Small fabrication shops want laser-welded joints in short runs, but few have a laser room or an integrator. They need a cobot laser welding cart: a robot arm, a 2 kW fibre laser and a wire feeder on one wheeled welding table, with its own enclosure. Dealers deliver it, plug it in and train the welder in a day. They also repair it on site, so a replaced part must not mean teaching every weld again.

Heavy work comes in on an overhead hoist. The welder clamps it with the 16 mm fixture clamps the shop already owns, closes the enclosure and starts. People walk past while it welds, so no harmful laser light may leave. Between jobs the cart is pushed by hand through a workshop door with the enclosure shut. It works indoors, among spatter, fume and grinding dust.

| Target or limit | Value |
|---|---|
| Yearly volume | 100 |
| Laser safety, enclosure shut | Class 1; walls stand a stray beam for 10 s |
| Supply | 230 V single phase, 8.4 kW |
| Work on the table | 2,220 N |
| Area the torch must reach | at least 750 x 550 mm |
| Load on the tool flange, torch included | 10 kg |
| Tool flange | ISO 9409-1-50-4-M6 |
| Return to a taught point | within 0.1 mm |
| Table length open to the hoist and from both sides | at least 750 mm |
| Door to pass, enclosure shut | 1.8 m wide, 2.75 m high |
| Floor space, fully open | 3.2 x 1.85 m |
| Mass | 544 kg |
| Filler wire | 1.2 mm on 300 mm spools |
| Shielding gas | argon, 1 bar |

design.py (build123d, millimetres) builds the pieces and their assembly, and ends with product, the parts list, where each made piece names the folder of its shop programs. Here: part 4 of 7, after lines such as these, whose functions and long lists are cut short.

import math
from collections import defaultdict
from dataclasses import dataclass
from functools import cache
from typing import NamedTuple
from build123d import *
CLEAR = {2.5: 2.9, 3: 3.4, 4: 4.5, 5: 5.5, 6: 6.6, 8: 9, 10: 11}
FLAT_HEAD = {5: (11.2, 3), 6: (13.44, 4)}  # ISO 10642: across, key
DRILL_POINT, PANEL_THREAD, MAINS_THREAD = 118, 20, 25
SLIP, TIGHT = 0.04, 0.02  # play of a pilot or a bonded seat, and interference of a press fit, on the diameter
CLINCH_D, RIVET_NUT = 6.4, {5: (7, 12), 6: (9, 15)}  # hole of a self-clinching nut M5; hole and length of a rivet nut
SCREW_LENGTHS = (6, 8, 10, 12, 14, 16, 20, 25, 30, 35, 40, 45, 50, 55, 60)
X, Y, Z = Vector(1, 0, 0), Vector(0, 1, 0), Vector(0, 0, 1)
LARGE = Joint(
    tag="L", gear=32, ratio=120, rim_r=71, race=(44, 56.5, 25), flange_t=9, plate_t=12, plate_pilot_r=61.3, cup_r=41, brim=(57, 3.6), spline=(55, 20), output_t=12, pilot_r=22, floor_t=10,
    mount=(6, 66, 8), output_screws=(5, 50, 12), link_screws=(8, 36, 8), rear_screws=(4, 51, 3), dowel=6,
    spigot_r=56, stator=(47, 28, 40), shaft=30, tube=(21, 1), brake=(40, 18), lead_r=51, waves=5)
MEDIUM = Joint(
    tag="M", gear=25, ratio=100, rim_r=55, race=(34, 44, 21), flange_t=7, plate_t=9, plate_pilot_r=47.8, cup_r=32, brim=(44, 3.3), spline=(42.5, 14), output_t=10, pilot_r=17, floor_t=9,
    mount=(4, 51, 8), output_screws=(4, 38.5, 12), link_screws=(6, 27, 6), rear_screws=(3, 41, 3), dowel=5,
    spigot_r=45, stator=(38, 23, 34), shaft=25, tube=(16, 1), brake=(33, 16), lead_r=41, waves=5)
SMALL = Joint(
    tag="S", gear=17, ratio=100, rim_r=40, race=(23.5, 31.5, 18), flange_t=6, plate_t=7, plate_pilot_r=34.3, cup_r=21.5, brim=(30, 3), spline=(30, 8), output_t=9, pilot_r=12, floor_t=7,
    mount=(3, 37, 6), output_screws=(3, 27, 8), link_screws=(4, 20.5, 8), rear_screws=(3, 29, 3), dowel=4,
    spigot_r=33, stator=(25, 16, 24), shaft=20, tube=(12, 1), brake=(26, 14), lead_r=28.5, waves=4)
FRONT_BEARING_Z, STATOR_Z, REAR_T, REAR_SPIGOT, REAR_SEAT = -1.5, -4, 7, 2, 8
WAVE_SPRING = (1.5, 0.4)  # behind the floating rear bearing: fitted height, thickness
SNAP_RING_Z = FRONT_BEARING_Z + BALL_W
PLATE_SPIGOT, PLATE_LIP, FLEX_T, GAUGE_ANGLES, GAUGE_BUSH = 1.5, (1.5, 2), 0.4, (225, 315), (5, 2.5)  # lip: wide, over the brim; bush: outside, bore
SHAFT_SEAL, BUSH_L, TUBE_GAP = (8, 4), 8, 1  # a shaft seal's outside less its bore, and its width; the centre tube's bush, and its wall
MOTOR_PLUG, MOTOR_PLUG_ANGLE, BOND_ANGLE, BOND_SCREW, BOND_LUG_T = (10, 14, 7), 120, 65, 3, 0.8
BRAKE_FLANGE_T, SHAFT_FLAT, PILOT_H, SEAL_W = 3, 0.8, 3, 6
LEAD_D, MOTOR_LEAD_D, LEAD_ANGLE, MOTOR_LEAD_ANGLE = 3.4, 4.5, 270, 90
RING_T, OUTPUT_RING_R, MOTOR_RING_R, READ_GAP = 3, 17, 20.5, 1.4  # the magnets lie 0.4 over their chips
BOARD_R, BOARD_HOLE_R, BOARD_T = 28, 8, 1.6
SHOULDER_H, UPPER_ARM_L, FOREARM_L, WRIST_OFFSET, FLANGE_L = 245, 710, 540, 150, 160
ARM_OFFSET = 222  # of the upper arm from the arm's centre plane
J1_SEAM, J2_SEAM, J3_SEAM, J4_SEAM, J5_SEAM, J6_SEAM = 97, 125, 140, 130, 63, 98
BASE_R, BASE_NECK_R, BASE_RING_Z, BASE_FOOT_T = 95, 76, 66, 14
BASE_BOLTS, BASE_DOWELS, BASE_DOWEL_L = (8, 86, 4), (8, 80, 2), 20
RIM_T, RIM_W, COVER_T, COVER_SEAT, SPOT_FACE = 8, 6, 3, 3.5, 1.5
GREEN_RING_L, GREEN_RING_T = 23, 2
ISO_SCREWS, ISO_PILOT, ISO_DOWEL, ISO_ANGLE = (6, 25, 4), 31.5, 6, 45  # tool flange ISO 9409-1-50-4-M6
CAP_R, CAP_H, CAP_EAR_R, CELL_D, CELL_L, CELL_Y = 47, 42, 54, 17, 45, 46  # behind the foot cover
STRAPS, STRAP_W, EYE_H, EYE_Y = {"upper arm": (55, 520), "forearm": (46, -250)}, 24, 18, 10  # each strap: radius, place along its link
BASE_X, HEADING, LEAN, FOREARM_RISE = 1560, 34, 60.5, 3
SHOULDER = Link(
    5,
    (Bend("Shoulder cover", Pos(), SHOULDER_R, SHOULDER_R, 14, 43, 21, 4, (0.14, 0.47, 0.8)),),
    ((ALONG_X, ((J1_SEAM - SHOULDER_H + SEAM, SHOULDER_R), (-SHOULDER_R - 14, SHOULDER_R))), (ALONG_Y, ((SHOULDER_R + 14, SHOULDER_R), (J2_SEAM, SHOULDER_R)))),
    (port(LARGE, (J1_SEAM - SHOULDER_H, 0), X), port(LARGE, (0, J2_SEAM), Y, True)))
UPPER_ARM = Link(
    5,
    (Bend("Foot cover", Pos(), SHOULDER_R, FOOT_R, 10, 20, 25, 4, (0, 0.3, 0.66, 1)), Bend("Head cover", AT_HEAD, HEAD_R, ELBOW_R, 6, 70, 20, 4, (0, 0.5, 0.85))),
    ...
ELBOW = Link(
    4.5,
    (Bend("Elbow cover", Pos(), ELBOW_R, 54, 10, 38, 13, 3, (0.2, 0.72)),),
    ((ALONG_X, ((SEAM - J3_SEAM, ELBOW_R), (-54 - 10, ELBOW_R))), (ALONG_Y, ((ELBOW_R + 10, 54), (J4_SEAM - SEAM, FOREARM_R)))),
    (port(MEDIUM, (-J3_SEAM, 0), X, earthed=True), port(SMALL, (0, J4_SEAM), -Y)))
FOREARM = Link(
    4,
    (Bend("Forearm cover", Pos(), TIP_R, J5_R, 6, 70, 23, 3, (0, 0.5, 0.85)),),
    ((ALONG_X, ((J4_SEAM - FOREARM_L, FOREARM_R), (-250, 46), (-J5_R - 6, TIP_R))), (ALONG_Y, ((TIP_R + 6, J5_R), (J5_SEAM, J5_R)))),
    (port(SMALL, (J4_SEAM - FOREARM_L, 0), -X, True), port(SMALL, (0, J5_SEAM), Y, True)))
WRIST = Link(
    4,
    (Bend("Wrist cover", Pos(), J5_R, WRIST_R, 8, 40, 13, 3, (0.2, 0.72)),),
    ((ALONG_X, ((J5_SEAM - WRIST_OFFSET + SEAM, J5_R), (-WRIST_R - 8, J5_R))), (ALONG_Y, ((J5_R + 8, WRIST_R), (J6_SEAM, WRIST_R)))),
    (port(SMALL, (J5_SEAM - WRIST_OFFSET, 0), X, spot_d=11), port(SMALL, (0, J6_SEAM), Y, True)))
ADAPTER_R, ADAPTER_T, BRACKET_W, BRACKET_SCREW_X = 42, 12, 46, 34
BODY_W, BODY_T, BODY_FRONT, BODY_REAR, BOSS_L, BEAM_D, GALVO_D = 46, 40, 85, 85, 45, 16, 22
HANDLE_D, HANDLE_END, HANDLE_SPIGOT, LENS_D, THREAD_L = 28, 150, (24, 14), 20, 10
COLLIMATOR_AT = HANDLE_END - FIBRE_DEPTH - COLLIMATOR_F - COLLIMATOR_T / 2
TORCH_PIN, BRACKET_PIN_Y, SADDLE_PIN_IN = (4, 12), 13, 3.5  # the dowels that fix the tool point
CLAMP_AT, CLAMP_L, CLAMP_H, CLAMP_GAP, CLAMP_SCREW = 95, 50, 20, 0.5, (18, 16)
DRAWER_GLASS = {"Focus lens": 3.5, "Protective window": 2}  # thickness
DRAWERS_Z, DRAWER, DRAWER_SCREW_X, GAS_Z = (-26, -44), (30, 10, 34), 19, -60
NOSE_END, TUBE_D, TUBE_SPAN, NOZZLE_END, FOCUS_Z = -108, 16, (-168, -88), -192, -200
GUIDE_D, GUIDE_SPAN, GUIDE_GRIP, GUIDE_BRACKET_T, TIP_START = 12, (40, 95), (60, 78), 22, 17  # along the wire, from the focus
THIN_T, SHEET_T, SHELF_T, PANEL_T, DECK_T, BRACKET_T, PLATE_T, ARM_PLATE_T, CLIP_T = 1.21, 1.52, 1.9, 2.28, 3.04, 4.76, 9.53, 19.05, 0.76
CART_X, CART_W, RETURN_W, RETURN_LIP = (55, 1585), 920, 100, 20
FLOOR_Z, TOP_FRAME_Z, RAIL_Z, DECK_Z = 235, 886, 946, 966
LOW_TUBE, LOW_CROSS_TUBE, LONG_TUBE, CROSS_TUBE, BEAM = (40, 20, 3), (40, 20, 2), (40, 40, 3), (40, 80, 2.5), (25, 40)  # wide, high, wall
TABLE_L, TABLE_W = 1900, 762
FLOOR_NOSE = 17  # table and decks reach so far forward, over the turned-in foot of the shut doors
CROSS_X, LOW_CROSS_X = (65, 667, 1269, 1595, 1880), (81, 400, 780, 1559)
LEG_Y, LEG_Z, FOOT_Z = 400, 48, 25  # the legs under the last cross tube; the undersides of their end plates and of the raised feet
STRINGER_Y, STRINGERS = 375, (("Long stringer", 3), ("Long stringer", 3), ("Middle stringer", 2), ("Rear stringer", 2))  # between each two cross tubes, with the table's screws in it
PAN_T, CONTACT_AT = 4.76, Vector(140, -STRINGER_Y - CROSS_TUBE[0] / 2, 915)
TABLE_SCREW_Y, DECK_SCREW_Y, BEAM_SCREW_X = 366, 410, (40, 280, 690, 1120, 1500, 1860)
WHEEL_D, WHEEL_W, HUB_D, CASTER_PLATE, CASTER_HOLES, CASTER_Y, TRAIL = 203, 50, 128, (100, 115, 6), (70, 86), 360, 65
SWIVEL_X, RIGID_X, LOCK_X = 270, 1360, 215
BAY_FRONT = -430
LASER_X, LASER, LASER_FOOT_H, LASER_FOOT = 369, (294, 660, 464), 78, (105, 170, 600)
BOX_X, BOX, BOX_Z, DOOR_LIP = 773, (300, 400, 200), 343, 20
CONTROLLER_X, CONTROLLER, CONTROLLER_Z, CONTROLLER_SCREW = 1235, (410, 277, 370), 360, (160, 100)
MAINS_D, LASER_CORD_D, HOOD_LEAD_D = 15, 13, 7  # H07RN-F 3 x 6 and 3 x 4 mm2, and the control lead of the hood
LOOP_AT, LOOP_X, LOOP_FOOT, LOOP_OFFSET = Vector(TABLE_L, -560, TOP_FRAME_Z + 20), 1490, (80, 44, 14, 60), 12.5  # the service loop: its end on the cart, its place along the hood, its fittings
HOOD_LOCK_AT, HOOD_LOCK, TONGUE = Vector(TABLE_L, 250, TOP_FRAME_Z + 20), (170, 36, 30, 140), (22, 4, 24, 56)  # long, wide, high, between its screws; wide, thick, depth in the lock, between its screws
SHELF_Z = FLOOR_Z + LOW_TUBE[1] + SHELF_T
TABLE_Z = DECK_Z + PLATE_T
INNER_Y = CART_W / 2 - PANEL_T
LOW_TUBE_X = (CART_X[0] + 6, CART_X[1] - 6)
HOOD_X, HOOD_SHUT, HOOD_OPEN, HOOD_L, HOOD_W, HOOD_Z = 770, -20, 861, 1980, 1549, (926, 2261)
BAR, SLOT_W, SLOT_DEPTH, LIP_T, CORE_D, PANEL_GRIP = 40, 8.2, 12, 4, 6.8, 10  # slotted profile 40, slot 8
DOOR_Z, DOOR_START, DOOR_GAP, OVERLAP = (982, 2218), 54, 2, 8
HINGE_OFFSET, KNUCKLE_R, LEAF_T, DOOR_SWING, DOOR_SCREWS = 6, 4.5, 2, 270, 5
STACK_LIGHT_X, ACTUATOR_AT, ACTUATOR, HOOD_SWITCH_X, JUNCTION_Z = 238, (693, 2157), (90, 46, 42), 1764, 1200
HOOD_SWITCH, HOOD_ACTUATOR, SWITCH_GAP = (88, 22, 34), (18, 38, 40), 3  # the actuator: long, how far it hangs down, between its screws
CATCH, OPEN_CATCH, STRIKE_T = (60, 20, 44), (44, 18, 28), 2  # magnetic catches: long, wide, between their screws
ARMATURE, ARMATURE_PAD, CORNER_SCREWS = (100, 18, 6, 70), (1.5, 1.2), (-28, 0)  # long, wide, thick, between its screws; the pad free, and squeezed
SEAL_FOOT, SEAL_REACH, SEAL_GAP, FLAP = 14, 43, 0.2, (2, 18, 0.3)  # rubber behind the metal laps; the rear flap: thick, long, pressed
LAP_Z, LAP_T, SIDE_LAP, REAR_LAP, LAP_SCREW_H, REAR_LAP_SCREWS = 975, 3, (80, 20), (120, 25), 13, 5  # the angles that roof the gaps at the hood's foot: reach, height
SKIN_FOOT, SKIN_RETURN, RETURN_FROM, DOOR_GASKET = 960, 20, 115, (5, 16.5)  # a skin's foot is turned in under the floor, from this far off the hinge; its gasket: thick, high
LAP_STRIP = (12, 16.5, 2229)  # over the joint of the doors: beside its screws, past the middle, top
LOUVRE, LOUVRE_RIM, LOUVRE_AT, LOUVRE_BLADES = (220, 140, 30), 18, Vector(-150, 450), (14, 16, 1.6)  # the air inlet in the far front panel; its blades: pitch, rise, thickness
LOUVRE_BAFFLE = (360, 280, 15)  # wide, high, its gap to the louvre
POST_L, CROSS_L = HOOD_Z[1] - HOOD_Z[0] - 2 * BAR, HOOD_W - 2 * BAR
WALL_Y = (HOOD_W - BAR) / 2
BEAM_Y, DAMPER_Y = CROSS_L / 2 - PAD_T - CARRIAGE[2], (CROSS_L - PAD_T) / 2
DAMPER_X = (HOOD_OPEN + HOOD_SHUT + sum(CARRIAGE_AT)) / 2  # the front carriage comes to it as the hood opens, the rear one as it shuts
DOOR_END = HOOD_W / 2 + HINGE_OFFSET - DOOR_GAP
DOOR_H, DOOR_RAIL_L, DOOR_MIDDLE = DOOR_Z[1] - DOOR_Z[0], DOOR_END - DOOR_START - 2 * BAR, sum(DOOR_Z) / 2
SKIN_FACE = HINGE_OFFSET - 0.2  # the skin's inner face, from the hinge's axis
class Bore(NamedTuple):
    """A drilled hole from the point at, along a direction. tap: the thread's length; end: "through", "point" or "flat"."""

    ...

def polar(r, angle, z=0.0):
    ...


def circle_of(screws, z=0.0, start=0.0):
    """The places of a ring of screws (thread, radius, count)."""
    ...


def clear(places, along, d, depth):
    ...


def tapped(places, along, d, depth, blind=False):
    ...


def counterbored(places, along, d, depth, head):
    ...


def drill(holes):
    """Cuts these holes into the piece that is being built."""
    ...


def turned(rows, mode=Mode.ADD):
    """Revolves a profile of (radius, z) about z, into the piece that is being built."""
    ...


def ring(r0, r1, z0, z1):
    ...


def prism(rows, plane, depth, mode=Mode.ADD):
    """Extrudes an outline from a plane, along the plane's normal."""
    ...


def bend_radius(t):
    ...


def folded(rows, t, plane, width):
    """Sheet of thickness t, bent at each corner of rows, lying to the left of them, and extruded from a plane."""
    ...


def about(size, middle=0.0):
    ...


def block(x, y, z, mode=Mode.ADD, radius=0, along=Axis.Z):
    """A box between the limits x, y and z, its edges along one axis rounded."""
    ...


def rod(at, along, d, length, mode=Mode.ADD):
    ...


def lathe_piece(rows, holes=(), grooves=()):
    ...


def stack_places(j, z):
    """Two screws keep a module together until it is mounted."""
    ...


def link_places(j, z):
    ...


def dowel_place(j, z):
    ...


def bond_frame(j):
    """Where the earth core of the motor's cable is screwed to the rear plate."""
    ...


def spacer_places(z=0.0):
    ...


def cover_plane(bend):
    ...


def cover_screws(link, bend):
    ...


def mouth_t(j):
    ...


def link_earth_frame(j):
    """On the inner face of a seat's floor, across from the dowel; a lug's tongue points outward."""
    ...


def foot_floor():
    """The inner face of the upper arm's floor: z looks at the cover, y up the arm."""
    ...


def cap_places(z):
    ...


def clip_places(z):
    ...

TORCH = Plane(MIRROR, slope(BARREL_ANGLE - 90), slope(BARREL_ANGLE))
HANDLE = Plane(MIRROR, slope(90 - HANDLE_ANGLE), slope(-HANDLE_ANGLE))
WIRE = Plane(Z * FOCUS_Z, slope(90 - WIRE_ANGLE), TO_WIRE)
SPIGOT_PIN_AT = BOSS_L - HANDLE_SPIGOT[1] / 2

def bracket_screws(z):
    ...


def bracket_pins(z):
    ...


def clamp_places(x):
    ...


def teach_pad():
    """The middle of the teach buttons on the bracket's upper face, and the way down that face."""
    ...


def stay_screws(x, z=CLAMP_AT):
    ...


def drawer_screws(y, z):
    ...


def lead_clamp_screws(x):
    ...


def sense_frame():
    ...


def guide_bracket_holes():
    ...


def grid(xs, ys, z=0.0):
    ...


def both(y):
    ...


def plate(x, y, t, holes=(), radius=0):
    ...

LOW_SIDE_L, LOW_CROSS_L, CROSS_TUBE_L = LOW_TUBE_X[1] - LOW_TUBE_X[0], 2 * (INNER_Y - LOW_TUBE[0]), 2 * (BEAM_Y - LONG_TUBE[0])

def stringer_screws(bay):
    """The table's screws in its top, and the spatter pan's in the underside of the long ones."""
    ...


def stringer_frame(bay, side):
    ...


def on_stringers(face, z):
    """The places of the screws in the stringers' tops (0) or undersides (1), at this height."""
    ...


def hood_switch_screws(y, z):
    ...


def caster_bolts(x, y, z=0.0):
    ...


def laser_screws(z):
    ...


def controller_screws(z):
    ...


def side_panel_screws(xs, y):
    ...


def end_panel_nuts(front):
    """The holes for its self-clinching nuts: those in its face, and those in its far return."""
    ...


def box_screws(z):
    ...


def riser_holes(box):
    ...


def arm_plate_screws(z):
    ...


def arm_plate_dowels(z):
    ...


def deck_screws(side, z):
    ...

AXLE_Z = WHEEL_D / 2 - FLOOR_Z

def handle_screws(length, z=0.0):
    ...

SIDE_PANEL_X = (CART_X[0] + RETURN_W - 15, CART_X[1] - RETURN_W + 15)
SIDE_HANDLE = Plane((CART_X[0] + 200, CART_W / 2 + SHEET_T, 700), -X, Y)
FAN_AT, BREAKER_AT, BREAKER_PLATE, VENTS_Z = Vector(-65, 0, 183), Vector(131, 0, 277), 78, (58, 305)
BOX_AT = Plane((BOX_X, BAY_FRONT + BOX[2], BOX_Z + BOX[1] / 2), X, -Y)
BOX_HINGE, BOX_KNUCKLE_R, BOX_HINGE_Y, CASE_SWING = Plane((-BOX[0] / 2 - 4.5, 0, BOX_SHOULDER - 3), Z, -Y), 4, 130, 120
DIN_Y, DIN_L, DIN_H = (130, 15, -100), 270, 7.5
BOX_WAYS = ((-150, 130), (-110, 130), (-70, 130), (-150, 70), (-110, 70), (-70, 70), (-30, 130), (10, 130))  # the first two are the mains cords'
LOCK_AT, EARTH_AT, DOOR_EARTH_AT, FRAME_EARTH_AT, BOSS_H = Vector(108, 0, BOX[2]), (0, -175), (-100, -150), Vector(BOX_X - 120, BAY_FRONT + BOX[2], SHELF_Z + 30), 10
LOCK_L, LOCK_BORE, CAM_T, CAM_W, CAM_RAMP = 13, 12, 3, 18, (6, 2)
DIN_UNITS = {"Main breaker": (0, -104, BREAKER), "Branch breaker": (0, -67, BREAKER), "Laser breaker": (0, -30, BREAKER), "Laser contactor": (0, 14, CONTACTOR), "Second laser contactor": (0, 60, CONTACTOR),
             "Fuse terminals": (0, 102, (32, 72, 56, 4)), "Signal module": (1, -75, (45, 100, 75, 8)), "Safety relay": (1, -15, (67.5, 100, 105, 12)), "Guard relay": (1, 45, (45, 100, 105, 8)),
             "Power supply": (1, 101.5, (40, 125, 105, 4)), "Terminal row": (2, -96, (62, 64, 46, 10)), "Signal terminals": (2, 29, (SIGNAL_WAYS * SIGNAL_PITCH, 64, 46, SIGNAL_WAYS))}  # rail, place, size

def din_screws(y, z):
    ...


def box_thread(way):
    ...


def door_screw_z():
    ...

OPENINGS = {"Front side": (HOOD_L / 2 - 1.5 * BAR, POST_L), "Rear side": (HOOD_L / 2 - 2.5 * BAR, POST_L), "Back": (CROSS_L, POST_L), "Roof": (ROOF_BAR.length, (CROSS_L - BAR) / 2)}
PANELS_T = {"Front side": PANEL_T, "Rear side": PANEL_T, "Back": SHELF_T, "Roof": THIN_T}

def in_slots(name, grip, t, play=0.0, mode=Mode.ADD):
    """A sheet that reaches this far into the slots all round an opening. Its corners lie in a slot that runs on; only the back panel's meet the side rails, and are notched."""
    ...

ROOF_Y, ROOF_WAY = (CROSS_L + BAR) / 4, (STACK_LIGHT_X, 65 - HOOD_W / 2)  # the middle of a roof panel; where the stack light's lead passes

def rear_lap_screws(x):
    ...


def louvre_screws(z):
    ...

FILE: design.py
def make_hood_panel(name, lead=False, vent=False):
    t = PANELS_T[name]
    with BuildPart() as panel:
        in_slots(name, PANEL_GRIP, t, 0.2)
        if lead:
            drill([Bore(Vector(ROOF_WAY[0] - HOOD_L / 2, ROOF_WAY[1] + ROOF_Y, t / 2), -Z, 20, t)])
        if vent:
            block(about(LOUVRE[0], LOUVRE_AT.X), about(LOUVRE[1], LOUVRE_AT.Y), about(t), Mode.SUBTRACT, 4)
            drill(clear([LOUVRE_AT + at for at in louvre_screws(t / 2)], -Z, 5, t))
        if name == "Back":
            drill(clear([Vector(at.Y, at.Z - sum(HOOD_Z) / 2, t / 2) for at in rear_lap_screws(0)], -Z, 5, t))
    return panel.part


def louvre_holes():
    return tapped(louvre_screws(0), Z, 5, 10, blind=True) + tapped(louvre_screws(LOUVRE[2]), -Z, 5, 10, blind=True)


def make_louvre():
    """The extractor draws its air in here; each chevron rises higher than their pitch, so no ray passes."""
    (wide, high, deep), (pitch, rise, thick) = LOUVRE, LOUVRE_BLADES
    with BuildPart() as louvre:
        block(about(wide + 2 * LOUVRE_RIM), about(high + 2 * LOUVRE_RIM), (0, deep), radius=4)
        block(about(wide), about(high), (0, deep), Mode.SUBTRACT)
        for y in range(-high // 2 - pitch, high // 2, pitch):
            blade = [(y, 0), (y + rise, deep / 2), (y, deep)]
            prism(blade + [(y + thick, z) for y, z in blade[::-1]], Plane.YZ.offset(-wide / 2), wide)
        drill(louvre_holes())
    return louvre.part


def make_louvre_baffle():
    """It keeps a stray beam off the louvre's thin blades; air passes all round it."""
    return plate(about(LOUVRE_BAFFLE[0]), about(LOUVRE_BAFFLE[1]), PANEL_T, clear(louvre_screws(0), Z, 5, PANEL_T), radius=4)


def make_baffle_spacer():
    return lathe_piece(ring(CLEAR[5] / 2, 5, 0, LOUVRE_BAFFLE[2]))


def make_panel_gasket(name):
    with BuildPart() as gasket:
        in_slots(name, PANEL_GRIP + 2, SLOT_W)
        in_slots(name, PANEL_GRIP, PANELS_T[name], 0.2, Mode.SUBTRACT)
        block(*(about(size - 5) for size in OPENINGS[name]), about(SLOT_W), Mode.SUBTRACT)
    return gasket.part


# ---------------------------------------------------------------- hood: doors; x runs from the hinge's axis across the door, y to its inner side
STILES_X = (DOOR_START + BAR / 2, DOOR_END - BAR / 2)
DOOR_HANDLE_AT = Vector(DOOR_END - 70, 0, 1200)


def actuator_screws(y):
    return [Vector(ACTUATOR_AT[0] + x, y, ACTUATOR_AT[1]) for x in both(30)]


def make_door_skin(side):
    """Flat on z = 0, with its y upward; the near one laps over the far door's frame. Its foot is turned in, and the shut door takes it under the floor's edge."""
    up = lambda at: Vector(at.X, at.Z, 0)
    screws = grid(STILES_X, door_screw_z()) + [up(at) for at in actuator_screws(0)] + [up(DOOR_HANDLE_AT) + at for at in handle_screws(120)]
    end, outer, bent = DOOR_END + DOOR_GAP - side * OVERLAP - 0.5, PANEL_T * (side > 0), SKIN_FOOT + bend_radius(PANEL_T) + 1.5 * PANEL_T
    with BuildPart() as door_skin:
        block((HINGE_OFFSET + 1, end), (SKIN_FOOT, HOOD_Z[1]), (0, PANEL_T), radius=3)
        block((RETURN_FROM - 3, end), (SKIN_FOOT, bent), (0, PANEL_T), Mode.SUBTRACT)
        folded([(DOOR_Z[0], outer), (SKIN_FOOT, outer), (SKIN_FOOT, outer - side * SKIN_RETURN)][::side], PANEL_T, Plane.YZ.offset(RETURN_FROM), end - RETURN_FROM)
        drill(clear(screws, Z, 5, PANEL_T))
    return door_skin.part


def make_lap_strip():
    """On the outside of the near door, which shuts last, it covers the joint of the two skins."""
    beside, past, top = LAP_STRIP
    return plate((STILES_X[1] - beside, DOOR_END + DOOR_GAP + past), (SKIN_FOOT, top), PANEL_T, clear(grid(STILES_X[1:], door_screw_z()), Z, 5, PANEL_T), radius=3)


KNUCKLES, KNUCKLE_L = 19, 64
HINGE_L = KNUCKLES * KNUCKLE_L


def knuckles(first):
    return [about(KNUCKLE_L - 0.6, KNUCKLE_L * (k + 0.5) - HINGE_L / 2) for k in range(first, KNUCKLES, 2)]


def hinge_screws(x, y):
    return [Vector(x, y, z - DOOR_MIDDLE) for z in door_screw_z()]


def hood_leaf_holes():
    return tapped(hinge_screws(HINGE_OFFSET + BAR / 2, -HINGE_OFFSET - 4), Y, 5, 4 + LEAF_T)


def make_hood_leaf():
    """Both leaves are built about the middle of the hinge's axis, folded; this one holds the pin."""
    face = LEAF_T - HINGE_OFFSET
    with BuildPart() as leaf:
        block((KNUCKLE_R + 0.5, HINGE_OFFSET + BAR - 3), (-HINGE_OFFSET, face), about(HINGE_L))
        for z in knuckles(0):
            rod((0, 0, z[0]), Z, 2 * KNUCKLE_R, z[1] - z[0])
            prism([(0, -KNUCKLE_R), (KNUCKLE_R + 1, -HINGE_OFFSET), (KNUCKLE_R + 1, face), (0, -2)], Plane.XY.offset(z[0]), z[1] - z[0])
        rod((0, 0, -HINGE_L / 2), Z, 4, HINGE_L)
        for at in hinge_screws(HINGE_OFFSET + BAR / 2, -HINGE_OFFSET):
            rod(at, -Y, 8, 4)
        drill(hood_leaf_holes())
    return leaf.part


def make_door_leaf():
    back = SKIN_FACE - PANEL_T
    with BuildPart() as leaf:
        block((KNUCKLE_R + 1.5, STILES_X[0] + 14), (back - LEAF_T, back), about(HINGE_L))
        for z in knuckles(1):
            rod((0, 0, z[0]), Z, 2 * KNUCKLE_R, z[1] - z[0])
            block((0, KNUCKLE_R + 2), (back - LEAF_T, back), z)
        rod((0, 0, -HINGE_L / 2), Z, 4.1, HINGE_L, Mode.SUBTRACT)
        drill(clear(hinge_screws(STILES_X[0], back), -Y, 5, LEAF_T))
    return leaf.part


def actuator_holes():
    return tapped(grid(both(30), [0]), Z, 5, 10, blind=True)


def make_door_actuator():
    return plate(about(ACTUATOR[0]), about(ACTUATOR[2]), ACTUATOR[1], actuator_holes(), radius=3)


def make_slot_fitting(long, wide, high, spacing, holes=()):
    """A bought block that two sunk screws hold on a member's face; the slot runs along y."""
    return plate(about(wide), about(long), high, counterbored(grid([0], about(spacing), high), -Z, 5, high, high - 3) + list(holes), radius=3)


def make_door_switch():
    """Its magnet's face meets the armature of the shut door."""
    return make_slot_fitting(90, 2 * (1.5 * BAR + HINGE_OFFSET - SKIN_FACE - BAR - ARMATURE[2] - ARMATURE_PAD[1]), 84, 60)

def make_hood_actuator():
    """It hangs under the rail and reaches in along +x, so that it meets the switch end to end: the gap grows as fast as the hood opens."""
    long, low, spacing = HOOD_ACTUATOR
    with BuildPart() as actuator:
        block(about(26), about(spacing + 14), (0, 3), radius=3)
        block((-13, WALL_Y - BEAM_Y - 2), about(long), (2, low), radius=3, along=Axis.Y)
        drill(clear(grid([0], about(spacing)), Z, 5, 3))
    return actuator.part


def make_hood_lock():
    """A spring shoots its bolt through the tongue, and a solenoid draws it back: the hood stays locked without power, as when the cart is wheeled."""
    (long, wide, high, spacing), (across, thick, depth, _) = HOOD_LOCK, TONGUE
    with BuildPart() as lock:
        block(about(wide), about(long), (0, high), radius=3)
        block(about(thick + 3), about(across + 4), (high - depth - 2, high), Mode.SUBTRACT)
        drill(counterbored(grid([0], about(spacing), high), -Z, 5, high, high - 3))
    return lock.part


def make_lock_tongue():
    """It hangs under the sill, and its coded blade points along +x."""
    (across, thick, depth, spacing), level = TONGUE, HOOD_Z[0] - HOOD_LOCK_AT.Z
    mouth = HOOD_SHUT + HOOD_L - BAR / 2 - TABLE_L - HOOD_LOCK[2]
    with BuildPart() as tongue:
        block(about(16), about(spacing + 16), (0, 3), radius=3)
        block(about(16), about(across), (0, level + 6))
        prism([(0, -across / 2), (mouth + depth, -across / 2, 6), (mouth + depth, across / 2, 6), (0, across / 2)], Plane.XY.offset(level - thick / 2), thick)
        drill(clear(grid([0], about(spacing)), Z, 5, 3) + [Bore(Vector(mouth + depth / 2, 0, level - thick / 2), Z, 10, thick)])
    return tongue.part


def make_junction_box():
    return make_slot_fitting(120, 36, 60, 100)


def make_work_light():
    return make_slot_fitting(900, 36, 22, 860)


STACK_TIERS, TIER_H, STACK_FOOT = 4, 42, 36


def make_stack_light():
    with BuildPart() as stack:
        block(about(BAR), about(76), (0, 3), radius=8)
        turned([(0, 0), (14, 0), (14, STACK_FOOT - 14), (24, STACK_FOOT - 6), (24, STACK_FOOT), (0, STACK_FOOT)])
        rod((0, 0, STACK_FOOT), Z, 30, STACK_TIERS * TIER_H - 9)
        for k in range(1, STACK_TIERS):
            rod((0, 0, STACK_FOOT + k * TIER_H - 9), Z, 48, 9)
        rod((0, 0, STACK_FOOT + STACK_TIERS * TIER_H - 9), Z, 40, 2)
        drill(clear(grid([0], about(62)), Z, 5, 3))
    return stack.part


def make_stack_lens():
    return lathe_piece(ring(15, 24, 0, TIER_H - 9))


def make_loop_fitting():
    return make_slot_fitting(*LOOP_FOOT, [Bore(X * LOOP_OFFSET, Z, 10, LOOP_FOOT[2])])


def make_door_magnet():
    return make_slot_fitting(*CATCH[:2], HINGE_OFFSET + SKIN_FACE - PANEL_T - STRIKE_T, CATCH[2])


def make_strike_plate():
    return plate(about(CATCH[0]), about(CATCH[1]), STRIKE_T, radius=3)


def armature_screws(z):
    return grid(about(ARMATURE[3]), [0], z)


def make_armature():
    """It rocks on its rubber pad, so that it lies flat on the lock's magnet."""
    long, wide, thick, _ = ARMATURE
    return plate(about(long), about(wide), thick, [h._replace(sink=FLAT_HEAD[5][0]) for h in clear(armature_screws(thick), -Z, 5, thick)], radius=3)


def make_armature_pad():
    return plate(about(ARMATURE[0]), about(ARMATURE[1]), ARMATURE_PAD[0], clear(armature_screws(0), Z, 5, ARMATURE_PAD[0]), radius=3)


def make_corner_cover():
    """One shape for both sides: the far one lies on its other face."""
    return plate(about(2 * BAR), about(BAR), DECK_T, clear(grid(CORNER_SCREWS, [0]), Z, 5, DECK_T), radius=3)


def make_open_catch():
    """With the hood open its end lies on the far damper's lug."""
    return make_slot_fitting(*OPEN_CATCH[:2], 20, OPEN_CATCH[2])


def make_hood_magnet():
    """With the hood shut it lies on the last cross tube."""
    return make_slot_fitting(*CATCH[:2], HOOD_SHUT + HOOD_L - BAR - TABLE_L, CATCH[2])


LAP_X = (-HOOD_SHUT - FLOOR_NOSE, HOOD_L - BAR / 2 - SLOT_W / 2 - 1)  # along the hood, from the floor's front edge to the back panel's gasket
LAP_SCREWS_X, REAR_LAP_X, REAR_LAP_L = (BAR / 2, HOOD_L / 2, HOOD_L - 1.5 * BAR), HOOD_L - (BAR + PANELS_T["Back"]) / 2, CROSS_L - 13


def angle_bar(size, span, holes):
    """Stock angle along x with its corner on that axis: the long leg lies along +y, the short one stands up."""
    reach, high = size
    with BuildPart() as bar:
        prism([(0, 0), (reach, 0), (reach, LAP_T), (LAP_T, LAP_T), (LAP_T, high), (0, high)], Plane.YZ.offset(span[0]), span[1] - span[0])
        drill(holes)
    return bar.part


def side_lap_span(side):
    return sorted(-side * x for x in LAP_X)


def side_lap_holes(side):
    return clear(grid([-side * x for x in LAP_SCREWS_X], [0], LAP_SCREW_H), Y, 5, LAP_T)


def make_side_lap(side):
    """Screwed to the posts, it roofs the slot between the hood and the deck, and reaches 45 over the deck."""
    return angle_bar(SIDE_LAP, side_lap_span(side), side_lap_holes(side))


def rear_lap_holes():
    return [Bore(Vector(at.Y, 0, LAP_SCREW_H), Y, CLINCH_D, LAP_T) for at in rear_lap_screws(0)]


def make_rear_lap():
    """It lies on the side laps, 2.5 clear of the table, and reaches 80 over it: four times as far as the hood moves before its switch is surely off."""
    return angle_bar(REAR_LAP, about(REAR_LAP_L), rear_lap_holes())


def make_side_seal(side):
    """A foot on the rail, notched for the posts, and a lip over the deck, in the shade of the side lap. The service loop's lead passes the near one."""
    rear, high, low = HOOD_L - BAR, (0, BAR), DECK_Z + DECK_T + SEAL_GAP - HOOD_Z[0] - BAR
    section = [(-SEAL_FOOT, 0), (0, 0), (0, low), (SEAL_REACH, low), (SEAL_REACH, low + 1.2), (0, low + 2), (-2, low + 2), (-3, 2), (-SEAL_FOOT, 2)]
    with BuildPart() as seal:
        prism([(-side * y, z) for y, z in section], Plane.YZ.offset(LAP_X[0]), rear - LAP_X[0])
        for post in ((0, BAR), about(BAR, HOOD_L / 2), (rear - BAR, rear)):
            block(post, (0, side * BAR), high, Mode.SUBTRACT)
        if side < 0:
            rod((LOOP_X, LOOP_OFFSET - BAR / 2, 0), Z, HOOD_LEAD_D, BAR, Mode.SUBTRACT)
    return seal.part


def make_rear_seal():
    """It hangs from the rear lap between the side laps, and shuts face on against the rear edge of table and decks."""
    (thick, long, pressed), half = FLAP, CROSS_L / 2 - SIDE_LAP[0] - 0.5
    face = REAR_LAP_X + HOOD_SHUT - TABLE_L + pressed
    with BuildPart() as seal:
        prism([(face, 0), (face - SEAL_FOOT, 0), (face - SEAL_FOOT, -thick), (face - thick, -thick), (face - thick, -long), (face, -long)], Plane.YZ.offset(-half), 2 * half)
    return seal.part


def make_door_gasket():
    """Under the door's frame it presses on the floor's edge; the two meet in the middle, beside the joint of the skins."""
    thick, high = DOOR_GASKET
    return plate((BAR + HINGE_OFFSET + 0.5, DOOR_END + DOOR_GAP), (DOOR_Z[0] - 0.5 - high, DOOR_Z[0] - 0.5), thick)


# ---------------------------------------------------------------- where each copy goes, and in what order
PLACES, BODIES, JOINS, ORDER = defaultdict(list), defaultdict(list), [], []


def facing(at, z, x=None):
    return Plane(at, x_dir=x, z_dir=z).location


def join(kind, one, *others):
    JOINS.extend([one, other, kind] for other in others)


def stock_length(most):
    return max(length for length in SCREW_LENGTHS if length <= most)


class Stage:
    """A run of assembly steps, written in one frame and for one body. way: the side that a piece comes from."""

    def __init__(self, frame=Location(), body="cart", steps=ORDER, name=None):
        self.frame, self.body, self.steps, self.name = frame, body, steps, name

    def at(self, frame=Location(), body=None):
        return Stage(self.frame * frame, body or self.body, self.steps, self.name)

    def aside(self, name, frame=Location(), body=None):
        return Stage(self.frame * frame, body or self.body, [], name)

    def point(self, at):
        return (self.frame * Pos(at)).position

    def copy(self, piece, place=Location(), body=None):
        PLACES[piece].append(self.frame * (Pos(place) if isinstance(place, (Vector, tuple)) else place))
        BODIES[body or self.body].append(name := f"{piece}-{len(PLACES[piece])}")
        return name

    def step(self, copies, way, travel):
        """way: a direction, or a list of moves from the place outward."""
        turn = lambda move: [round(v, 6) for v in self.point(move) - self.frame.position]
        self.steps.append({"put": copies, "path": [turn(move) for move in way]} if isinstance(way, list) else {"put": copies, "from": turn(way), "travel": travel})
        return copies

    def put(self, piece, place=Location(), way=Z, travel=100, body=None):
        return self.step([self.copy(piece, place, body)], way, travel)[0]

    def put_all(self, piece, places, way=Z, travel=100):
        return self.step([self.copy(piece, place) for place in places], way, travel)

    def fit(self, group, way, travel=None):
        ORDER.append({"group": group.name, "steps": group.steps})
        self.step(["@" + group.name], way, travel)

    def screws(self, kind, d, length, places, along, travel=None):
        return self.put_all(f"{kind} screw M{d}x{length}", [facing(at, -along) for at in places], -along, travel or length + 5)

    def tapping_screws(self, places, along):
        return self.put_all("Tapping screw", [facing(at, -along) for at in places], -along, 15)


def build_module(name, j, fixed, turning):
    """Builds a joint module aside; fixed and turning are the stages of the two links that it joins."""
    tag, spin = " " + j.tag, name + " rotor"
    module = fixed.aside(name + " module")
    output = Stage(turning.frame, turning.body, module.steps)
    housing = module.put("Motor housing" + tag)
    rotor = module.aside(name + " rotor set", body=spin)
    shaft = rotor.put("Rotor shaft" + tag)
    join("glue", shaft, magnets := rotor.put("Rotor" + tag))
    join("glue", shaft, rotor.put("Tube bush" + tag, Z * (j.back_z - 1 - RING_T), -Z, 20))
    outer_rings = []
    for z, way in ((FRONT_BEARING_Z, Z), (j.rear_bearing_z, -Z)):
        inner, outer = rotor.step([rotor.copy("Bearing inner" + tag, Z * z), rotor.copy("Bearing outer" + tag, Z * z, fixed.body)], way, 80)
        join("press", shaft, inner)
        outer_rings.append(outer)
    join("snap", shaft, rotor.put("Snap ring" + tag, Z * SNAP_RING_Z, travel=80))
    module.fit(rotor, -Z, 150)
    join("glue", housing, stator := module.put("Stator" + tag, way=-Z))
    # the front bearing is bonded and locates the shaft, between a shoulder and the snap ring; the rear one slides in its seat against the wave spring
    join("glue", housing, outer_rings[0])
    module.put("Wave spring" + tag, Z * (j.rear_bearing_z - WAVE_SPRING[0]), -Z, 50)
    module.put("Rear plate" + tag, way=-Z)
    brake, disc = module.step([module.copy("Brake" + tag), module.copy("Brake disc" + tag, body=spin)], -Z, 50)
    module.screws("Cap", j.rear_screws[0], 16, circle_of(j.rear_screws, j.brake_z - BRAKE_FLANGE_T), Z, 40)
    bond = module.at(bond_frame(j))
    bond.put("Bond lug", way=-Z, travel=40)
    bond.screws("Cap", BOND_SCREW, 6, [Z * -BOND_LUG_T], Z, 40)
    gear = module.aside(name + " gear set")
    gear_output = Stage(turning.frame, turning.body, gear.steps)
    cup = gear.put("Flexspline" + tag)
    join("glue", cup, *gear.put_all("Strain gauge", [gauge_frame(j, angle) for angle in GAUGE_ANGLES], -Z, 20))
    seal_plate = gear.put("Seal plate" + tag, way=-Z, travel=20)
    join("press", seal_plate, gear.put("Shaft seal" + tag, Z * j.floor_z, -Z, 20), gear.put("Gauge bush" + tag, polar(j.lead_r, LEAD_ANGLE, j.floor_z), -Z, 20))
    gear.step([gear.copy("Outer race" + tag), gear_output.copy("Inner race" + tag)], Z, 60)
    spline, wave = gear.step([gear_output.copy("Circular spline" + tag), gear.copy("Wave generator" + tag, body=spin)], Z, 60)
    module.fit(gear, Z, 80)
    module.screws("Cap", j.mount[0], stock_length(j.race_z - 0.5), stack_places(j, j.race_z), -Z, 70)
    flange = output.aside(name + " output")
    plate_copy = flange.put("Output flange" + tag)
    join("glue", plate_copy, centre_tube := flange.put("Centre tube" + tag, way=-Z, travel=20))
    join("press", plate_copy, flange.put("Output seal" + tag, facing(Z * (j.output_z + SHAFT_SEAL[1] + 0.5), -Z), -Z, 170))
    join("press", plate_copy, flange.put(f"Dowel {j.dowel}x{4 * j.dowel - 4}", dowel_place(j, j.top_z + 2 - 2 * j.dowel), travel=20))
    output.fit(flange, Z, 180)
    d = j.output_screws[0]
    output.screws("Cap", d, stock_length(j.top_z - j.spline_z - d + 10), circle_of(j.output_screws, j.top_z - d - 0.5), -Z, 50)
    join("glue", shaft, wave, disc, module.put("Motor ring" + tag, way=-Z, travel=20, body=spin))
    join("glue", centre_tube, output.put("Output ring" + tag, way=-Z, travel=20))
    join("glue", brake, module.put("Motor plug", plug_frame(j), -Z, 20))
    module.put_all("Spacer", spacer_places(j.board_z), -Z, 20)
    module.put("Joint board", Z * (j.board_z - BOARD_T), -Z, 20)
    module.screws("Cap", 2.5, 16, spacer_places(j.board_z - BOARD_T), Z)
    join("press", housing, module.put("Lip seal" + tag, way=-Z, travel=110))
    fixed.fit(module, Z, 120)
    fixed.screws("Cap", j.mount[0], stock_length(j.race_z + mouth_t(j)), circle_of(j.mount, j.race_z), -Z, 100)
    return {"motor": [stator, magnets], "gear": [wave, cup if name == "J4" else spline]}


def plug_frame(j):
    return Rot(0, 0, MOTOR_PLUG_ANGLE) * Pos(j.plug_r, 0, j.back_z)


def gauge_frame(j, angle):
    return Rot(0, 0, angle) * Pos(j.gauge_r, 0, j.diaphragm_z)


def bolt_link(stage, j):
    stage.screws("Cap", j.link_screws[0], stock_length(j.floor_t + j.output_t - 1), link_places(j, j.top_z + j.floor_t), -Z, 160)


def close_link(stage, link):
    for bend in link.bends:
        seat = cover_plane(bend)
        stage.put(bend.name + " gasket", seat.location, seat.z_dir, 80)
        if link is SHOULDER:
            cover = stage.aside("Shoulder cover set")
            join("glue", cover.put(bend.name), cover.put("Status lens", way=-Y, travel=60))
            stage.fit(cover, seat.z_dir, 100)
        else:
            stage.put(bend.name, way=seat.z_dir)
        stage.at(seat.location).screws("Cap", bend.screw, 2 * bend.screw + 2, [at + Z * COVER_SEAT for at in cover_screws(link, bend)], -Z, 70)


BASE_AT = Vector(BASE_X, 0, TABLE_Z + ARM_PLATE_T)
AHEAD, ASIDE = polar(1, 180 + HEADING), polar(1, 90 + HEADING)
UP_ARM = AHEAD * math.sin(math.radians(LEAN)) + Z * math.cos(math.radians(LEAN))
ALONG_FOREARM = AHEAD * math.cos(math.radians(FOREARM_RISE)) + Z * math.sin(math.radians(FOREARM_RISE))
J2_AT = BASE_AT + Z * SHOULDER_H
J3_AT = J2_AT + UP_ARM * UPPER_ARM_L
J5_AT = J3_AT + ALONG_FOREARM * FOREARM_L
J6_AT = J5_AT + ASIDE * WRIST_OFFSET
TOOL_AT = Pos(J6_AT - Z * FLANGE_L)
LINKS = {name: (link, facing(at, x.cross(y), x)) for name, link, at, x, y in (
    ("shoulder", SHOULDER, J2_AT, Z, ASIDE), ("upper arm", UPPER_ARM, J2_AT + ASIDE * ARM_OFFSET, ASIDE, UP_ARM), ("elbow", ELBOW, J3_AT, -ASIDE, ALONG_FOREARM),
    ("forearm", FOREARM, J5_AT, ALONG_FOREARM, ASIDE), ("wrist", WRIST, J6_AT, ASIDE, -Z))}


def port_of(name, end):
    link, frame = LINKS[name]
    return Stage(frame * link.ports[end].at.location, name)


# each axis: its module, the side that carries the module, and the side that the output turns; J4's module lies in the forearm
AXES = {
    "J1": (LARGE, Stage(Pos(BASE_AT + Z * J1_SEAM)), port_of("shoulder", 0)),
    "J2": (LARGE, port_of("shoulder", 1), port_of("upper arm", 0)),
    "J3": (MEDIUM, port_of("upper arm", 1), port_of("elbow", 0)),
    "J4": (SMALL, port_of("forearm", 0), port_of("elbow", 1)),
    "J5": (SMALL, port_of("forearm", 1), port_of("wrist", 0)),
    "J6": (SMALL, port_of("wrist", 1), Stage(facing(J6_AT - Z * J6_SEAM, -Z, polar(1, ISO_ANGLE + 45)), "flange"))}
MODULES = {}


def strap(name):
    """A strap's frame: z runs toward the torch, x to its eyes on top of the link."""
    way = UP_ARM if name == "upper arm" else ALONG_FOREARM
    return Stage(facing(LINKS[name][1].position + way * STRAPS[name][1], way, Z - way * way.Z), name)


def locating_pins(stage, first, second):
    """A round dowel, and a diamond pin whose lands stand square to the line between the two."""
    return stage.put("Dowel 8x20", first, travel=30), stage.put("Diamond pin", facing(second, Z, (second - first).normalized()), travel=30)


def build_arm(cart):
    join("press", "Table-1", *locating_pins(cart, *arm_plate_dowels(DECK_Z)))
    arm_plate = cart.put("Arm plate", Z * TABLE_Z)
    cart.screws("Cap", 8, 30, arm_plate_screws(BASE_AT.Z), -Z)
    base = cart.at(Pos(BASE_AT))
    join("press", arm_plate, *locating_pins(base, *circle_of(BASE_DOWELS, -BASE_DOWEL_L / 2)))
    casting = base.put("Arm base")
    base.screws("Cap", BASE_BOLTS[0], 30, circle_of(BASE_BOLTS, BASE_FOOT_T, 45), -Z, 120)
    join("glue", casting, base.put("Base ring", Z * BASE_RING_Z))
    for axis, link in zip(AXES, (*LINKS, None)):
        j, fixed, turning = AXES[axis]
        if axis == "J4":
            forearm = fixed.aside("Forearm set")
            Stage(LINKS[link][1], link, forearm.steps).put("Forearm")
            MODULES[axis] = build_module(axis, j, forearm, turning)
            fixed.fit(forearm, -Z, 80)
        else:
            if axis == "J6":
                join("glue", "Wrist-1", fixed.put("Wrist ring", Z * -GREEN_RING_L, travel=40))
            MODULES[axis] = build_module(axis, j, fixed, turning)
            turning.put(link.capitalize(), turning.frame.inverse() * LINKS[link][1]) if link else turning.put("Tool flange")
        bolt_link(turning, j)
        if link and LINKS[link][0].ports[0].earthed:
            earth = turning.at(link_earth_frame(j))
            earth.put("Earth lug", travel=160)
            earth.screws("Button", 5, 8, [Z], -Z, 160)
    foot = Stage(LINKS["upper arm"][1] * foot_floor().location, "upper arm")
    foot.put("Cable cap", way=[Z * 12, Y * -12, Z * 100])
    foot.screws("Button", 5, 8, cap_places(3), -Z, 80)
    foot.put_all("Backup cell", [facing((x, CELL_Y, CAP_H + CELL_D / 2 - 3), Y) for x in about(CELL_D + 1)], travel=60)
    foot.put("Cell clip", (0, CELL_Y + CELL_L / 2, CAP_H), travel=60)
    foot.tapping_screws(clip_places(CAP_H + CLIP_T), -Z)
    for name, (link, frame) in LINKS.items():
        close_link(Stage(frame, name), link)
    for name in STRAPS:
        ORDER.append({"put": [band := strap(name).copy(name.capitalize() + " strap")], "in_place": "wound"})
        join("tie", band, name.capitalize() + "-1")


def build_torch():
    tool = Stage(TOOL_AT, "flange")
    join("press", "Tool flange-1", tool.put("Dowel 6x12", polar(ISO_SCREWS[1], 0, -6), -Z, 20))
    adapter = tool.aside("Torch adapter set")
    join("press", disc := adapter.put("Torch adapter"), adapter.put("Cable bush", travel=20))
    join("glue", disc, adapter.put("Adapter ring", way=-Z))
    join("press", disc, *adapter.put_all("Dowel 4x12", bracket_pins(-ADAPTER_T - TORCH_PIN[1] / 2), -Z, 20))
    tool.fit(adapter, -Z, 100)
    tool.screws("Cap", 6, 16, circle_of(ISO_SCREWS, 6.5 - ADAPTER_T, 45), Z, 30)
    bracket = tool.put("Torch bracket", way=-Z)
    tool.screws("Cap", 6, 20, bracket_screws(-ADAPTER_T - 10), Z, 130)
    grip = tool.at(HANDLE.location)
    join("press", bracket, grip.put("Dowel 4x12", facing((HANDLE_D / 2 - SADDLE_PIN_IN, 0, CLAMP_AT), X), -X, 30))
    pad, down = teach_pad()
    join("glue", bracket, tool.put("Teach buttons", facing(pad, Y.cross(down), down), Y.cross(down), 20))
    torch = tool.aside("Torch", TORCH.location)
    handle = Stage(tool.frame * HANDLE.location, "flange", torch.steps)
    body = torch.put("Torch body")
    torch.put("Galvanometer", travel=110)
    torch.screws("Set", 4, 6, [Vector(0, GALVO_D / 2 - 0.05 + 6, BODY_REAR - 20)], -Y, 20)
    for z, (lens, thick) in zip(DRAWERS_Z, DRAWER_GLASS.items()):
        drawer = torch.aside(lens + " drawer", Pos(0, 0, z))
        holder = drawer.put("Lens drawer")
        drawer.put(lens, Z * -1.5, travel=20)
        join("press", holder, drawer.put("Lens ring", Z * (thick - 1.5), travel=20))
        torch.fit(drawer, Y, 50)
        torch.screws("Cap", 3, 8, drawer_screws(BODY_T / 2 + 3, z), -Y)
    torch.put("Gas fitting", facing((BODY_W / 2, 0, GAS_Z), X), X, 20)
    join("glue", handle.put("Torch handle", travel=30), body, handle.put("Collimator lens", Z * COLLIMATOR_AT, travel=90))
    join("press", body, handle.put("Dowel 4x12", facing((0, -BODY_T / 2, SPIGOT_PIN_AT), Y), -Y, 20))
    handle.put("Fibre plug", Z * HANDLE_END, travel=40)
    handle.put("Fibre nut", Z * HANDLE_END, travel=60)
    join("glue", body, torch.put("Nose sleeve", way=-Z, travel=30))
    torch.put("Lock collar", way=-Z, travel=30)
    barrel = torch.aside("Barrel")
    barrel.put("Focus tube")
    barrel.put("Guide bracket", travel=70)
    barrel.screws("Set", 4, 6, [guide_bracket_holes()[1].at - X * SLIP / 2], -X)
    barrel.put("Nozzle", way=-Z, travel=30)
    sense = barrel.at(sense_frame())
    sense.put("Bond lug", way=-Z, travel=20)
    sense.screws("Cap", BOND_SCREW, 6, [Z * -BOND_LUG_T], Z, 20)
    guide = barrel.aside("Wire guide set", WIRE.location)
    guide.put("Wire guide")
    guide.put("Wire tip", way=-Z, travel=30)
    guide.put("Conduit nipple", Z * GUIDE_SPAN[1], travel=20)
    wire = barrel.at(WIRE.location)
    wire.fit(guide, Z, 70)
    wire.screws("Set", 4, 6, [Vector(SLIP / 2 - 12, 0, sum(GUIDE_GRIP) / 2)], X)
    torch.fit(barrel, -Z, 40)
    torch.screws("Set", 4, 6, [Vector((TUBE_D - SLIP) / 2 + 6, 0, NOSE_END + 11)], -X)
    grip.fit(torch, -X, 60)
    cap = grip.put("Handle clamp", Pos(0, 0, CLAMP_AT) * Rot(0, 0, 180), -X, 40)
    grip.screws("Cap", 4, 30, clamp_places(-CLAMP_H), X)
    grip.put("Lead stay", way=-X, travel=20)
    grip.screws("Cap", 4, 14, stay_screws(-CLAMP_H - DECK_T), X)
    grip.put("Lead clamp", travel=40)
    grip.screws("Button", 5, 12, lead_clamp_screws(-CLAMP_H - DECK_T), X)
    join("clamp", "Torch handle-1", bracket, cap)


def clinch_nuts(stage, sheet, holes):
    """Presses a nut into the far side of each of these holes."""
    # the sheet flows into an undercut in the nut's shank, which is drawn plain
    join("press", sheet, *stage.put_all("Clinch nut", [facing(h.at + h.along * h.depth, h.along) for h in holes], holes[0].along, 20))


def rivet_nuts(stage, tube_copy, d, places, way):
    join("crimp", tube_copy, *stage.put_all(f"Rivet nut M{d}", [facing(at, way) for at in places], way, 20))


def glands(stage, places, way, t, thread):
    # each gland's insert closes round its one or two leads, and is drawn open
    gland, nut = ("Mains gland", "Mains gland nut") if thread == MAINS_THREAD else ("Cable gland", "Panel nut")
    stage.put_all(gland, [facing(at, way) for at in places], way, 20)
    stage.put_all(nut, [facing(at - way * t, -way) for at in places], -way, 11)


def cam_lock(door, frame, body, cam):
    """A quarter-turn lock in a door of thin sheet; the frame's x points along the cam."""
    lock = door.at(frame)
    lock.step([lock.copy("Box lock"), lock.copy("Lock insert", body=body)], Z, 30)
    lock.put("Panel nut", facing(Z * -SHEET_T, -Z), -Z, 30)
    turning = door.at(frame, body)
    turning.put(cam, way=-Z, travel=30)
    turning.screws("Button", 5, 8, [Z * (-LOCK_L - 0.1 - CAM_T)], Z)


def earth_point(stage, sheet, frame):
    """A boss welded to a sheet, and the lug of its earth wire."""
    point = stage.at(frame)
    join("weld", sheet, point.put("Earth boss", travel=20))
    point.put("Earth lug", Z * BOSS_H, travel=20)
    point.screws("Button", 5, 8, [Z * (BOSS_H + 1)], -Z)


def build_frame(cart):
    """MIG welded on a jig, then powder coated."""
    across = Rot(0, 0, 90)
    sides = cart.put_all("Low side tube", [(LOW_TUBE_X[0], y, FLOOR_Z) for y in both(INNER_Y - LOW_TUBE[0] / 2)])
    crosses = cart.put_all("Low cross tube", [Pos(x, -LOW_CROSS_L / 2, FLOOR_Z) * across for x in LOW_CROSS_X])
    bars = [cart.put(name, Z * FLOOR_Z) for name in ("Front caster bar", "Rear caster bar")]
    shelf = cart.put("Shelf", Z * (SHELF_Z - SHELF_T))
    join("weld", shelf, riser := cart.put("Box riser"), cart.put("Controller riser"))
    clinch_nuts(cart, riser, riser_holes(True))
    earth_point(cart, riser, facing(FRAME_EARTH_AT, Y, -X))
    panels = [cart.put("Front panel", way=-X, travel=150), cart.put("Rear panel", way=X, travel=150)]
    for side in sides:
        join("weld", side, *crosses, *bars, shelf, *panels)
    for panel, front in zip(panels, (True, False)):
        for holes in end_panel_nuts(front):
            clinch_nuts(cart, panel, holes)
    top = cart.aside("Top frame")
    *places, last = (Pos(x, -CROSS_TUBE_L / 2, TOP_FRAME_Z) * across for x in CROSS_X)
    tubes = top.put_all("Cross tube", places) + [top.put("Rear cross tube", last)]
    stringers = {(bay, side): top.put(name, stringer_frame(bay, side)) for bay, (name, _) in enumerate(STRINGERS) for side in (-1, 1)}
    for (bay, side), stringer in stringers.items():
        join("weld", stringer, *tubes[bay:bay + 2])
    for name, side in (("Near long tube", -1), ("Far long tube", 1)):
        join("weld", top.put(name, (0, side * (BEAM_Y - LONG_TUBE[0] / 2), TOP_FRAME_Z), Y * side), *tubes)
        join("weld", name + "-1", top.put("Damper lug", facing((DAMPER_X - side * PLATE_T / 2, side * BEAM_Y, TOP_FRAME_Z), X * side, Y * side), Y * side))
    cart.fit(top, Z, 100)
    for y in both(LEG_Y):
        leg = cart.put("Rear leg", facing((CROSS_X[-1] - LONG_TUBE[1] / 2, y, LEG_Z + PLATE_T), X, Z), X)
        join("weld", leg, tubes[-1], cart.put("Leg plate", (CROSS_X[-1], y, LEG_Z), -Z, 30))
    earth_point(cart, stringers[0, -1], facing(CONTACT_AT, -Y, -X))
    for (bay, side), stringer in stringers.items():
        for places, way in zip(stringer_screws(bay), (Z, -Z)):
            if places:
                rivet_nuts(cart.at(stringer_frame(bay, side)), stringer, 6, places, way)
    join("weld", panels[0], tubes[0])
    join("weld", panels[1], tubes[3])
    for name, x in zip(tubes, CROSS_X):
        rivet_nuts(cart, name, 6, grid([x], both(TABLE_SCREW_Y) + both(DECK_SCREW_Y), DECK_Z), Z)
    rivet_nuts(cart, "Near long tube-1", 5, hood_switch_screws(-BEAM_Y, TOP_FRAME_Z + LONG_TUBE[1] / 2 - 2), -Y)
    loop = cart.at(facing(LOOP_AT + Z * LOOP_OFFSET, X, -Z))
    rivet_nuts(loop, tubes[-1], 5, grid([0], about(LOOP_FOOT[3])), Z)
    loop.put("Loop fitting", travel=20)
    loop.screws("Button", 5, 16, grid([0], about(LOOP_FOOT[3]), 3), -Z, 30)
    lock = cart.at(facing(HOOD_LOCK_AT, X, -Z))
    rivet_nuts(lock, tubes[-1], 5, grid([0], about(HOOD_LOCK[3])), Z)
    lock.put("Hood lock", travel=20)
    lock.screws("Button", 5, 16, grid([0], about(HOOD_LOCK[3]), 3), -Z, 50)
    join("press", tubes[-1], cart.put("Grommet", facing(LOOP_AT - X * CROSS_TUBE[0], -X), -X, 20))
    for name, side in (("Near long tube-1", -1), ("Far long tube-1", 1)):
        rivet_nuts(cart, name, 6, deck_screws(side, TOP_FRAME_Z + LONG_TUBE[1])[1], Z)
        for x, turn in ((0, 180), (TABLE_L, 0)):
            join("press", name, cart.put("Tube plug", Pos(x, side * (BEAM_Y - LONG_TUBE[0] / 2), TOP_FRAME_Z + LONG_TUBE[1] / 2) * Rot(0, 0, turn), polar(1, turn), 30))
    cart.put("Spatter pan", Z * (TOP_FRAME_Z - PAN_T), [Z * -30, X * (RETURN_W + 10), Y * -CART_W])
    cart.screws("Button", 6, 20, on_stringers(1, TOP_FRAME_Z - PAN_T), Z)


WHEELS = {f"{end} {side} wheel": Vector(x, y, FLOOR_Z) for end, x in (("front", SWIVEL_X), ("rear", RIGID_X)) for side, y in zip(("near", "far"), both(CASTER_Y))}


def build_casters(cart):
    for wheel, at in WHEELS.items():
        front = wheel.startswith("front")
        axle = facing(at + Vector(TRAIL * front, 0, AXLE_Z), Y)
        top = [cart.copy("Swivel plate", at), cart.copy("Swivel fork", at, wheel.replace("wheel", "swivel"))] if front else [cart.copy("Rigid caster", at)]
        cart.step(top + [cart.copy("Wheel hub", axle, wheel), cart.copy("Wheel tread", axle, wheel)], -Z, 30)
    cart.put("Floor lock", (LOCK_X, 0, FLOOR_Z), -Z, 30)
    cart.put_all("Levelling foot", grid(CROSS_X[-1:], both(LEG_Y), FOOT_Z), -Z, 90)
    cart.screws("Cap", 10, 16, [p for at in (*WHEELS.values(), Vector(LOCK_X, 0)) for p in caster_bolts(at.X, at.Y, FLOOR_Z - CASTER_PLATE[2])], Z)

def build_bay(cart):
    box = cart.aside("Electrical box set", BOX_AT.location)
    body = box.put("Electrical box")
    for thread in (MAINS_THREAD, PANEL_THREAD):
        glands(box, [Vector(-BOX[0] / 2, *way) for way in BOX_WAYS if box_thread(way) == thread], -X, SHEET_T, thread)
    for row, y in enumerate(DIN_Y):
        join("press", body, *box.put_all("Clinch nut", [facing(at, -Z) for at in din_screws(y, 0)], -Z, 20))
        rail = box.put("DIN rail", (0, y, SHEET_T), travel=220)
        box.screws("Button", 5, 8, din_screws(y, SHEET_T + 1), -Z, 200)
        join("snap", rail, *(box.put(name, (x, y, SHEET_T), travel=220) for name, (on, x, _) in DIN_UNITS.items() if on == row))
    join("press", body, box.put("Clinch nut", facing(EARTH_AT, -Z), -Z, 20))
    box.put("Earth lug", (*EARTH_AT, SHEET_T), travel=220)
    box.screws("Button", 5, 8, [Vector(*EARTH_AT, SHEET_T + 1)], -Z, 200)
    cart.fit(box, -Y, 300)
    cart.screws("Button", 5, 8, box_screws(BOX_Z + SHEET_T), -Z)
    box = cart.at(BOX_AT.location)
    door = box.aside("Box door set", body="box door")
    earth_point(door, leaf := door.put("Box door"), Pos(*DOOR_EARTH_AT, BOX[2] - SHEET_T) * Rot(0, 180, 0))
    join("glue", leaf, door.put("Box gasket", way=-Z, travel=30))
    cam_lock(door, Pos(LOCK_AT), "box lock", "Box cam")
    box.fit(door, [X * -7, Z * 60])
    box.put_all("Hinge pin", [facing(BOX_HINGE.origin + Y * (y + 20), Y) for y in both(BOX_HINGE_Y)], Y, 45)
    laser = cart.at(Pos(LASER_X, BAY_FRONT, SHELF_Z))
    laser.step([laser.copy("Laser case"), laser.copy("Laser bezel"), laser.copy("Laser screen", facing((0, 10, 425), -Y, X)), laser.copy("Laser stop button", facing((-52, 12, 270), -Y))], -Y, 750)
    cart.screws("Cap", 6, 12, laser_screws(SHELF_Z - SHELF_T), Z, 60)
    cabinet = cart.at(Pos(CONTROLLER_X, BAY_FRONT, CONTROLLER_Z))
    cabinet.step([cabinet.copy("Controller"), *(cabinet.copy("Controller vent", facing((-63, 6, z), -Y, X)) for z in VENTS_Z),
                  cabinet.copy("Controller fan", facing(FAN_AT + Y * 10, -Y, X)), cabinet.copy("Breaker handle", facing(BREAKER_AT, -Y, X))], -Y, 350)
    cart.screws("Cap", 6, 12, controller_screws(CONTROLLER_Z - PANEL_T), Z, 150)
    cart.put("Arm plug", facing(controller_socket("arm"), Y), Y, 30)
    side = cart.aside("Side panel set")
    side.put("Side panel")
    handle = side.at(SIDE_HANDLE.location)
    handle.put("Bow handle", travel=20)
    handle.screws("Button", 5, 10, handle_screws(120, -SHEET_T), Z)
    cart.fit(side, Y, 100)
    cart.screws("Button", 5, 8, side_panel_screws(SIDE_PANEL_X, CART_W / 2 + SHEET_T), -Y)
